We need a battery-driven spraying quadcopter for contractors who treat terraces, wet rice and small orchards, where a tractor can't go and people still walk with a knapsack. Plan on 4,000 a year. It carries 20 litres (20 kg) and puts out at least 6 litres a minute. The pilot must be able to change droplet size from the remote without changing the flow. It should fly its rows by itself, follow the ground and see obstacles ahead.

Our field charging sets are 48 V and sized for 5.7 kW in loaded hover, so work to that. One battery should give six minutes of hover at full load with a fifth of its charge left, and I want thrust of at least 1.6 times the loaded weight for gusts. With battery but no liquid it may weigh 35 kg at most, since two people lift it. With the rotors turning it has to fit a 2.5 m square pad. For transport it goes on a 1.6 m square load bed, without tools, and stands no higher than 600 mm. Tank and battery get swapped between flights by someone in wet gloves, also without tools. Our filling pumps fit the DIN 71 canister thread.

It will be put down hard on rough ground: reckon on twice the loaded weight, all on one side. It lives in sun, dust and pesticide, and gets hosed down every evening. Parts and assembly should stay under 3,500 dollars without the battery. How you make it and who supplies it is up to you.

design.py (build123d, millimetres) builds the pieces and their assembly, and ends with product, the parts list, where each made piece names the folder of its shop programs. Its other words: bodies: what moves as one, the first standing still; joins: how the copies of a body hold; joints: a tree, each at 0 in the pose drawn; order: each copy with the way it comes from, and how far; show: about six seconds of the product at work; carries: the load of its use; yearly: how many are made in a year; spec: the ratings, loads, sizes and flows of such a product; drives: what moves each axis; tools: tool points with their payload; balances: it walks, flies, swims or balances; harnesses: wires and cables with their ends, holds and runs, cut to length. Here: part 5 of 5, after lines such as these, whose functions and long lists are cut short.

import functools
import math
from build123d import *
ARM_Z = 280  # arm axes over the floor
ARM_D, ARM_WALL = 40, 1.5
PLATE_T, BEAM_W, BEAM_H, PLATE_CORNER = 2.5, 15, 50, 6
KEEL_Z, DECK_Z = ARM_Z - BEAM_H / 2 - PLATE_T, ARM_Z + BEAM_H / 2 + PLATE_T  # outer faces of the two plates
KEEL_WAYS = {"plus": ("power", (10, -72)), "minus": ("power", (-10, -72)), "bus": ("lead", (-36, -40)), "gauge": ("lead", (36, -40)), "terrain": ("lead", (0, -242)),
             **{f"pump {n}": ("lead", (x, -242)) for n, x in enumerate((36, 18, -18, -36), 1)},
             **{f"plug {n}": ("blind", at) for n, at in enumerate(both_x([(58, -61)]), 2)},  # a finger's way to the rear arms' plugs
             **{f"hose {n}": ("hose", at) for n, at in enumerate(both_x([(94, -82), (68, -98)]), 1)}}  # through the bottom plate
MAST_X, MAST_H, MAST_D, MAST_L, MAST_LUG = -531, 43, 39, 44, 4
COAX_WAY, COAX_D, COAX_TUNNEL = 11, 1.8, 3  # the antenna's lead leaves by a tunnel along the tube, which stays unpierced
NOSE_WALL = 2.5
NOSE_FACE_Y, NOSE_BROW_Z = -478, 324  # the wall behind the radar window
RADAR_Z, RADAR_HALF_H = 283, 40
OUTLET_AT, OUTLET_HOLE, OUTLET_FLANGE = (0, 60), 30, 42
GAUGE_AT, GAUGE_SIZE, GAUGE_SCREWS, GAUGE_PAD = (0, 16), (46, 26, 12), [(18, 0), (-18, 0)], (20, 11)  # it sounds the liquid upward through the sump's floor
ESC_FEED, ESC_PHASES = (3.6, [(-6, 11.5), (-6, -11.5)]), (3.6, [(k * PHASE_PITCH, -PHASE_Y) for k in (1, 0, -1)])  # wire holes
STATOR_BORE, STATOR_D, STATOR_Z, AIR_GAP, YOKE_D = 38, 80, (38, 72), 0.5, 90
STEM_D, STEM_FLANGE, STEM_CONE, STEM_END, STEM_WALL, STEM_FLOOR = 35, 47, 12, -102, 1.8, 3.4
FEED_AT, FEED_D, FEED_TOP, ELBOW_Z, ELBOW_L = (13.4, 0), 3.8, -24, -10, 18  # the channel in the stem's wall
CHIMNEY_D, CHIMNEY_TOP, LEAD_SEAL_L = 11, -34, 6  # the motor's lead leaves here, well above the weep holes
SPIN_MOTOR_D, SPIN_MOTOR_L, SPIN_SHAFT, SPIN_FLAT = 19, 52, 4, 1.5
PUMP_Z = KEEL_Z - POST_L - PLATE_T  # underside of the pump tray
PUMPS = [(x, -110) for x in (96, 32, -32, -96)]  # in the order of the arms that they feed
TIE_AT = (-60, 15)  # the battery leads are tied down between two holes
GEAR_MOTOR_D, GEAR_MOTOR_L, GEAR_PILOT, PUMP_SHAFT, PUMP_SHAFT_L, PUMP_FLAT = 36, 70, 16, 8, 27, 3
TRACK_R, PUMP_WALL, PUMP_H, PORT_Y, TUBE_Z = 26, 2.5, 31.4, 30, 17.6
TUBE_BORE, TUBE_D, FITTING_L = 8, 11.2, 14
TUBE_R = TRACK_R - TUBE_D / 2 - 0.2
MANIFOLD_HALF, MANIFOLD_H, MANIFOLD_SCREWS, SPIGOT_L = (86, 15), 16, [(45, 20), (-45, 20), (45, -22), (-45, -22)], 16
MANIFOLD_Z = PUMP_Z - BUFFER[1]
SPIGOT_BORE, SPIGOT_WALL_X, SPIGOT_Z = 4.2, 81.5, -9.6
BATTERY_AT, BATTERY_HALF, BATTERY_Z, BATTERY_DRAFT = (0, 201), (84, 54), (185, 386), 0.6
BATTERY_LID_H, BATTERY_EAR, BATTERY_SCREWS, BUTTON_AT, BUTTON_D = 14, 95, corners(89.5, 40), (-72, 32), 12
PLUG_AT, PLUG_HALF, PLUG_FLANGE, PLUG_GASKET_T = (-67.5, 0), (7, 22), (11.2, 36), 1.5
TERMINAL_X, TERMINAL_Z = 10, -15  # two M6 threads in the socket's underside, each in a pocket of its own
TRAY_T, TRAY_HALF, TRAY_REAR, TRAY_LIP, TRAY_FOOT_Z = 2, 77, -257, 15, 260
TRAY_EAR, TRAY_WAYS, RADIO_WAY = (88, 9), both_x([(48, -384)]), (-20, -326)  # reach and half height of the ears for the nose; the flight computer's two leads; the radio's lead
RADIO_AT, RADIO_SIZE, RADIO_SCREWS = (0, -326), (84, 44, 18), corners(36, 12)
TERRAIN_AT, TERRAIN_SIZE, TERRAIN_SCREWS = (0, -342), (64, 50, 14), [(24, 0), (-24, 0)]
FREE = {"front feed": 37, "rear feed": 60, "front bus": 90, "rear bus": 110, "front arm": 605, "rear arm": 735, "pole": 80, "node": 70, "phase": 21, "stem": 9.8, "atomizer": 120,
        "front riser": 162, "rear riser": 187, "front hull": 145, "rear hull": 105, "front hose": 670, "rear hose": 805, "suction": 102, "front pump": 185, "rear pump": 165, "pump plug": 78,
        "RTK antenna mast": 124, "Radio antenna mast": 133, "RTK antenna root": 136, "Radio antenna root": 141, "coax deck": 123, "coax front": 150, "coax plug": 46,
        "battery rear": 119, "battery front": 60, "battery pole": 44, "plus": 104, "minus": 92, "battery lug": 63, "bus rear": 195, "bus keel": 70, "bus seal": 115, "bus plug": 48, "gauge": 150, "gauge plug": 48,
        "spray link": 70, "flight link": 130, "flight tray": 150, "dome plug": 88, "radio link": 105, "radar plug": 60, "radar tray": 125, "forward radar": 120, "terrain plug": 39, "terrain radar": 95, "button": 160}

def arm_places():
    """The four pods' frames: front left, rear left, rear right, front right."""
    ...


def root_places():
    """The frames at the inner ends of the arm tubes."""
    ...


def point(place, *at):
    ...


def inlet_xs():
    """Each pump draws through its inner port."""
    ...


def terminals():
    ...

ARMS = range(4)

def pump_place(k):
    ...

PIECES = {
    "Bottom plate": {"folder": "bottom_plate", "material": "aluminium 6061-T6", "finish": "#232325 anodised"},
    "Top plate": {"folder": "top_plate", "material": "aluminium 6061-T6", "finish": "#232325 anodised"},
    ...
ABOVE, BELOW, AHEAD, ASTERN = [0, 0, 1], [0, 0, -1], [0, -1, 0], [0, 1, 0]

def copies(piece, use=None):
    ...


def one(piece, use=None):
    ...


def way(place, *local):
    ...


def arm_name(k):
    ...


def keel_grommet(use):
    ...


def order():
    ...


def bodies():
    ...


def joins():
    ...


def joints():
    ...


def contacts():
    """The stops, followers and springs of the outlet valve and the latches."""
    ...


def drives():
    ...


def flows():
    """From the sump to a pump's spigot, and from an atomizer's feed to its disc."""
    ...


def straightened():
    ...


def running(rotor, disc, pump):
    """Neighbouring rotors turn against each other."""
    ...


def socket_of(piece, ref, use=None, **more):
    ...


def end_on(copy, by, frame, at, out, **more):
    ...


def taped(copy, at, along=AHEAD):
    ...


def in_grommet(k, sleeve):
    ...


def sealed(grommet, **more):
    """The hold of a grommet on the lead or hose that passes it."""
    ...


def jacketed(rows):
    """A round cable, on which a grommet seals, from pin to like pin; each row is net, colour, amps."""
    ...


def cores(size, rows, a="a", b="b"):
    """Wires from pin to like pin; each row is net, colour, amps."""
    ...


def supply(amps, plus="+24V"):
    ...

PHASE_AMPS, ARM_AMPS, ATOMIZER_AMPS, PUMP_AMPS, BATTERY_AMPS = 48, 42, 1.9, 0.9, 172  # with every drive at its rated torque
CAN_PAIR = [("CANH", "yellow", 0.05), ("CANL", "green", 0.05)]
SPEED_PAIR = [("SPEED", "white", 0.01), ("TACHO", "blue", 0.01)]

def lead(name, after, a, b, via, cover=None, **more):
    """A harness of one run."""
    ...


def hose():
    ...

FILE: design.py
def arm_harnesses(k):
    pod, root, pump, n = arm_places()[k], root_places()[k], pump_place(k), k + 1
    side, kind = (1 if k < 2 else -1), ("rear" if k in (1, 2) else "front")
    controller, fitted = one("Motor controller", k), f"@arm {n}"
    found = [{"name": f"Arm {n}", "after": controller,  # the two plugs at the root go on once the wires are through the arm's grommet
              "ends": {"feed": socket_of("Power board", 3 + k, after=fitted, fitted_in_place=True), "bus": socket_of("Power board", 7 + k, after=fitted, fitted_in_place=True),
                       "plus": socket_of("Motor controller", 1, k, out=BELOW), "minus": socket_of("Motor controller", 2, k, out=BELOW), "node": socket_of("Motor controller", 3, k)},
              "holds": {"root": in_grommet(k, 0), "tip": {"at": point(pod, -70, 0, 4), "along": way(pod, 1, 0, 0)}},
              "runs": [["feed", FREE[f"{kind} feed"], "root"], {"via": ["bus", FREE[f"{kind} bus"], "root"], "cover": "twisted"},
                       {"via": ["root", FREE[f"{kind} arm"], point(root, 60, -9 * (-1) ** k, 7), "tip"], "cover": "braid"}, ["tip", FREE["pole"], point(pod, -22, -11, -3), "plus"],
                       ["tip", FREE["pole"], point(pod, -22, 11, -3), "minus"], {"via": ["tip", FREE["node"], "node"], "cover": "twisted"}],
              "wires": [[f"VARM{n}>VBAT", "feed.2", "plus.1", "6 mm2 silicone red", ARM_AMPS], ["GND", "feed.1", "minus.1", "6 mm2 silicone black", ARM_AMPS],
                        *cores("AWG26", [("GND", "black", 0.05), *CAN_PAIR], "bus", "node")]}]
    for ref, (phase, colour, (x, y)) in enumerate(zip("ABC", ("yellow", "blue", "orange"), ESC_PHASES[1]), 5):
        found.append(lead(f"Motor {n} phase {phase}", controller, end_on(one("Stator", k), "lead", pod, (x, 0.4 - y, STATOR_Z[0] - 3.5), BELOW),
                          socket_of("Motor controller", ref, k, out=ABOVE), [FREE["phase"]], wires=cores("6 mm2 silicone", [(f"PHASE_{phase}", colour, PHASE_AMPS)])))
    found.append(lead(f"Atomizer {n}", controller, end_on(one("Atomizer motor", k), "lead", pod, (0, 0, STEM_END + STEM_FLOOR + SPIN_MOTOR_L), ABOVE),
                      socket_of("Motor controller", 4, k), [FREE["stem"], "seal", FREE["atomizer"], point(pod, 4, 12, -23), point(pod, 20, 28, -20), point(pod, 4, 42, -14), point(pod, -16, 30, -14)],
                      holds={"seal": {"by": one("Lead seal", k), "at": point(pod, 0, 0, CHIMNEY_TOP - LEAD_SEAL_L / 2), "along": ABOVE, "after": one("Lead seal", k)}},
                      wires=cores("AWG24", supply(ATOMIZER_AMPS, "+48V>VSPIN") + SPEED_PAIR)))
    outlet = -math.copysign(TUBE_R, PUMPS[k][0])
    rise, inside = ([[side * x, y, z] for x, y, z in line] for line in {"front": ([(116, -33, 172), (106, -56, 207)], [(78, -110, 279), (56, -158, 273)]),
                                                                        "rear": ([(54, -34, 170), (62, -62, 206), (68, -94, 228)], [(88, -72, 283)])}[kind])
    found.append(lead(f"Feed hose {n}", controller, end_on(copies("Tube fitting", k)[outlet < 0], "fitting", pump, (outlet, PORT_Y + FITTING_L, TUBE_Z), ASTERN, after="@pumps"),
                      end_on(one("Hose elbow", k), "fitting", pod, (FEED_AT[0] - ELBOW_L, 0, ELBOW_Z), (-1, 0, 0)),
                      [FREE[f"{kind} riser"], *rise, "keel", FREE[f"{kind} hull"], *inside, "root", FREE[f"{kind} hose"], point(pod, MAST_X, 10 * (-1) ** k, -7), point(pod, -80, 0, -12)],
                      holds={"keel": sealed(keel_grommet(f"hose {n}"), after=fitted), "root": in_grommet(k, 1)}, cables=hose()))  # it crosses the hull unbroken
    found.append(lead(f"Suction hose {n}", "@manifold", end_on("Manifold-1", "fitting", Pos(*OUTLET_AT, MANIFOLD_Z), (inlet_xs()[k], -MANIFOLD_HALF[1] - SPIGOT_L, SPIGOT_Z), AHEAD),
                      end_on(copies("Tube fitting", k)[outlet > 0], "fitting", pump, (-outlet, PORT_Y + FITTING_L, TUBE_Z), ASTERN), [FREE["suction"]], cables=hose()))
    nets, (x, y) = supply(PUMP_AMPS, f"+48V>VPUMP{n}") + [(f"{net}{n}", *rest) for net, *rest in SPEED_PAIR], KEEL_WAYS[f"pump {n}"][1]
    found.append(lead(f"Pump {n}", "@pumps", end_on(one("Pump motor", k), "lead", pump, (0, 0, -PLATE_T - GEAR_MOTOR_L), BELOW), socket_of("Spray board", 2 + k, keyed="numbered sleeves", fitted_in_place=True),
                      [FREE[f"{kind} pump"], [x + 4 * side, y + 22, 231], "keel", FREE["pump plug"]], holds={"keel": sealed(keel_grommet(f"pump {n}"))}, cables=jacketed(nets)))
    for antenna, up, port, lane in (("RTK antenna", 1, 30, 0), ("Radio antenna", -1, 16, 4)) if kind == "rear" else ():
        inward, lift = way(pod, -1, 0, 0), COAX_D / 2 + 0.1
        *winding, held = (point(root * Rot(side * (up < 0) * turn, 0, 0), x, 0, up * (ARM_D / 2 + off))
                          for x, turn, off in ((222, 0, 2), (197, 30, 3), (172, 65, 3), (145, 90, lift)))  # the lower lead winds up round the tube
        found.append(lead(f"{antenna} lead {n}", f"@{antenna} mast {k}", end_on(one(antenna, (antenna, k)), "lead", pod, (MAST_X, 0, up * (MAST_H - 2)), (0, 0, -up)),
                          end_on("Radio-1", "SMA", Pos(*RADIO_AT, DECK_Z + TRAY_T), (side * port, RADIO_SIZE[1] / 2, RADIO_SIZE[2] / 2), ASTERN, keyed="coloured sleeves", after=one("Button screw M4x8", "tray"),
                                 fitted_in_place=True),  # the plug is crimped on once the lead is through the mast
                          [FREE[f"{antenna} mast"], point(pod, MAST_X - MAST_D / 2, 0, up * (ARM_D / 2 + lift)), *winding, "arm", FREE[f"{antenna} root"], point(root, 73, 3 * lane * side, 34), "root",
                           FREE["coax deck"], "waist", FREE["coax front"], [side * (60 - 2 * lane), -188, DECK_Z + 2], "deck", FREE["coax plug"]],
                          holds={"arm": taped(arm_name(k), held, inward),
                                 "root": taped("Top plate-1", point(root, 15, lane * side, DECK_Z + lift - ARM_Z), inward) | {"after": fitted},
                                 "waist": taped("Top plate-1", [side * (98 - lane), -125, DECK_Z + lift]) | {"after": fitted},
                                 "deck": taped("Top plate-1", [side * port, -247, DECK_Z + lift]) | {"after": fitted}}, cables=[{"kind": "coax RG178", "d": COAX_D, "from": "a", "to": "b"}]))
    return found

def body_harnesses():
    bay, world, deck, poles = Pos(*BATTERY_AT), Location(), DECK_Z + TRAY_T, ("plus", "minus")
    into_dome, out_of_dome = copies("Tray grommet")
    return [
        {"name": "Battery leads", "after": "Power board-1",  # soldered into the loose board; their tube lugs 50-6 are crimped below the grommets, and screwed to the socket once that is in
         "ends": {"plus": socket_of("Power board", 1, out=BELOW), "minus": socket_of("Power board", 2, out=BELOW),
                  **{f"{pole} lug": end_on("Battery socket-1", "ring M6", bay, (*at, BATTERY_Z[0] + TERMINAL_Z), AHEAD, row=BELOW, mm2=50, after="Battery socket-1", fitted_in_place=True)
                     for pole, at in zip(poles, terminals())}},
         "holds": {**{f"{pole} seal": sealed(keel_grommet(pole), after="@deck") for pole in poles}, "fork": {"at": [-36, -36, 180], "along": [-0.6, 0.75, -0.28]},
                   "tray": {"tie": "Pump tray-1", "at": [*TIE_AT, PUMP_Z + PLATE_T + 12], "along": ASTERN, "after": "@pumps"}, "split": {"at": [PLUG_AT[0], 130, 167], "along": ASTERN}},
         "runs": [*([pole, FREE["battery pole"], f"{pole} seal", FREE[pole], "fork"] for pole in poles),
                  {"via": ["fork", FREE["battery front"], "tray", FREE["battery rear"], "split"], "cover": "ties"}, *(["split", FREE["battery lug"], f"{pole} lug"] for pole in poles)],
         "wires": [["VBAT", "plus.1", "plus lug.1", "50 mm2 silicone red", BATTERY_AMPS], ["GND", "minus.1", "minus lug.1", "50 mm2 silicone black", BATTERY_AMPS]]},
        lead("Battery bus", "Battery socket-1", end_on("Battery socket-1", "lead", bay, (PLUG_AT[0] + 2 * TERMINAL_X + 1, 0, BATTERY_Z[0] - 9), (1, 0, 0)), socket_of("Power board", 13, fitted_in_place=True),
             [FREE["bus rear"], [-25, 175, 174], [-20, 125, 200], "keel", FREE["bus keel"], "bridge", FREE["bus seal"], [-68, -20, 238], [-50, -38, 231], "seal", FREE["bus plug"]],
             holds={"seal": sealed(keel_grommet("bus")), **{name: taped("Bottom plate-1", [-73, y, KEEL_Z - 2.1]) for name, y in (("keel", 95), ("bridge", 30))}},
             cables=jacketed([("GND", "black", 0.05), *CAN_PAIR])),
        lead("Level sensor lead", "@pumps", end_on("Level sensor-1", "lead", Pos(*GAUGE_AT, PUMP_Z), (0, -GAUGE_SIZE[1] / 2, -GAUGE_SIZE[2] / 2), AHEAD), socket_of("Power board", 14, fitted_in_place=True),
             [FREE["gauge"], [6, -28, 154], [26, -44, 190], "seal", FREE["gauge plug"]], holds={"seal": sealed(keel_grommet("gauge"))},  # it rises well ahead of the sump, which lifts out past it
             cables=jacketed(supply(0.02, "+24V>+24V_GAUGE") + CAN_PAIR)),
        lead("Spray link", "Spray board-1", socket_of("Power board", 11), socket_of("Spray board", 1, keyed="wired pin to pin, so either end fits"),
             [FREE["spray link"]], "twisted", wires=cores("AWG18", supply(4 * PUMP_AMPS + 0.2, "VPUMP") + CAN_PAIR)),
        lead("Flight link", "@avionics", socket_of("Power board", 12, fitted_in_place=True), socket_of("Flight computer", 1),
             [FREE["flight link"], [-12, -190, 270], [12, -218, 279], "wall", FREE["flight tray"], [42, -350, 282], "tray", FREE["dome plug"], [36, -384, 356]],
             holds={"wall": sealed(one("Lead grommet", "flight")), "tray": sealed(into_dome)}, cables=jacketed(supply(0.4) + CAN_PAIR)),
        lead("Radio link", copies("Computer case")[1], socket_of("Flight computer", 2, fitted_in_place=True), end_on("Radio-1", "lead", world, (*RADIO_WAY, deck), BELOW),
             [FREE["dome plug"], [-36, -384, 356], "tray", FREE["radio link"], [-34, -355, 278]], holds={"tray": sealed(out_of_dome)},
             cables=jacketed(supply(0.25) + [("TX", "white", 0.01), ("RX", "blue", 0.01), ("PPS", "grey", 0.01)])),
        lead("Forward radar lead", "@avionics", socket_of("Spray board", 6, fitted_in_place=True), end_on("Forward radar-1", "lead", world, (0, NOSE_FACE_Y + NOSE_WALL, RADAR_Z), ASTERN),
             [FREE["radar plug"], "wall", FREE["radar tray"], "tray", FREE["forward radar"]],
             holds={"wall": sealed(one("Lead grommet", "radar")), "tray": taped("Avionics tray-1", [0, -365, DECK_Z - 2.1])}, cables=jacketed(supply(0.2) + CAN_PAIR)),
        lead("Terrain radar lead", "@deck", socket_of("Spray board", 7, fitted_in_place=True), end_on("Terrain radar-1", "lead", Pos(*TERRAIN_AT, KEEL_Z), (12, TERRAIN_SIZE[1] / 2, -TERRAIN_SIZE[2] / 2), ASTERN),
             [FREE["terrain plug"], "keel", FREE["terrain radar"], [4, -262, 231]], holds={"keel": sealed(keel_grommet("terrain"))}, cables=jacketed(supply(0.1) + CAN_PAIR)),
        lead("Button lead", "Battery manager-1", end_on("Battery manager-1", "lead", bay, (BUTTON_AT[0], 19, 300), ASTERN, row=ABOVE),
             end_on("Power button-1", "solder", bay, (*BUTTON_AT, BATTERY_Z[1] + 2), BELOW, row=ASTERN), [FREE["button"], point(bay, -74, 44, 315), point(bay, -74, 24, 345)],
             wires=cores("AWG28", [("WAKE", "white", 0.01), ("GND", "black", 0.02), ("FULL", "green", 0.01), ("LOW", "red", 0.01)]))]


product = {
    "name": "Agricultural spraying quadcopter, 20 litres",
    "yearly": 4000,
    "pieces": PIECES,
    "bodies": bodies(),
    "joins": joins(),
    "joints": joints(),
    **contacts(),
    "drives": drives(),
    "tools": [{"on": "Tank-1", "at": [0, -44, 392], "payload_kg": 20}],
    "carries": [{"on": ["Tank cradle-1"], "newtons": 200}],
    "balances": True,  # it flies
    # 48 V: 13 cells, through the battery manager (fuse, precharge, and the switch that the power button works, which cuts all drives), by "Battery leads":
    #   125 A in loaded hover, 172 A at the drives' rated torque, 335 A for 30 s at their peak, where thrust is 1.9 times the loaded weight.
    #   Lift motors: a fuse of 60 A each, "Arm n", the motor controller's bridge with its shunt and trip at 110 A, three phase leads; no brake or encoder.
    #   Atomizer motors (driver built in): a fuse of 3 A each on the motor controller, and "Atomizer n".
    #   Pump motors (driver built in): a fuse of 10 A, "Spray link", a fuse of 2 A each on the spray board, and "Pump n".
    # 12 V, 1 A on each motor controller: gate drivers, lamp and logic.
    # 24 V, 1 A on the spray board: its logic and both radars.
    # 24 V, 1 A on the power board: by "Flight link" to the flight computer, by "Radio link" to the radio with its four antennas, and through a fuse to the level sensor.
    # One CAN bus joins flight computer, battery manager, level sensor, spray board, radars and motor controllers.
    # Against spray: the power and spray boards with all their plugs lie in the gasketed hull, the flight computer under its gasketed dome, which breathes through a membrane; every lead and hose enters by a grommet.
    #   Radio, radars, level sensor and pump motors are sealed units with jacketed leads. Every board is dipped in silicone; the pods' plugs are greased, and the battery's lugs are potted after fitting.
    "harnesses": [harness for k in ARMS for harness in arm_harnesses(k)] + body_harnesses(),
    "order": order(),
    "show": [{"light": True, "seconds": 0.5}, {"move": running(540, 0, 0) | straightened(), "seconds": 1.5}, {"move": running(3600, 5400, 1440), "seconds": 4, "steady": True}],
    "spec": {"grams": 26000, "volts": 48, "watts": 5700, "flows": flows()},
}
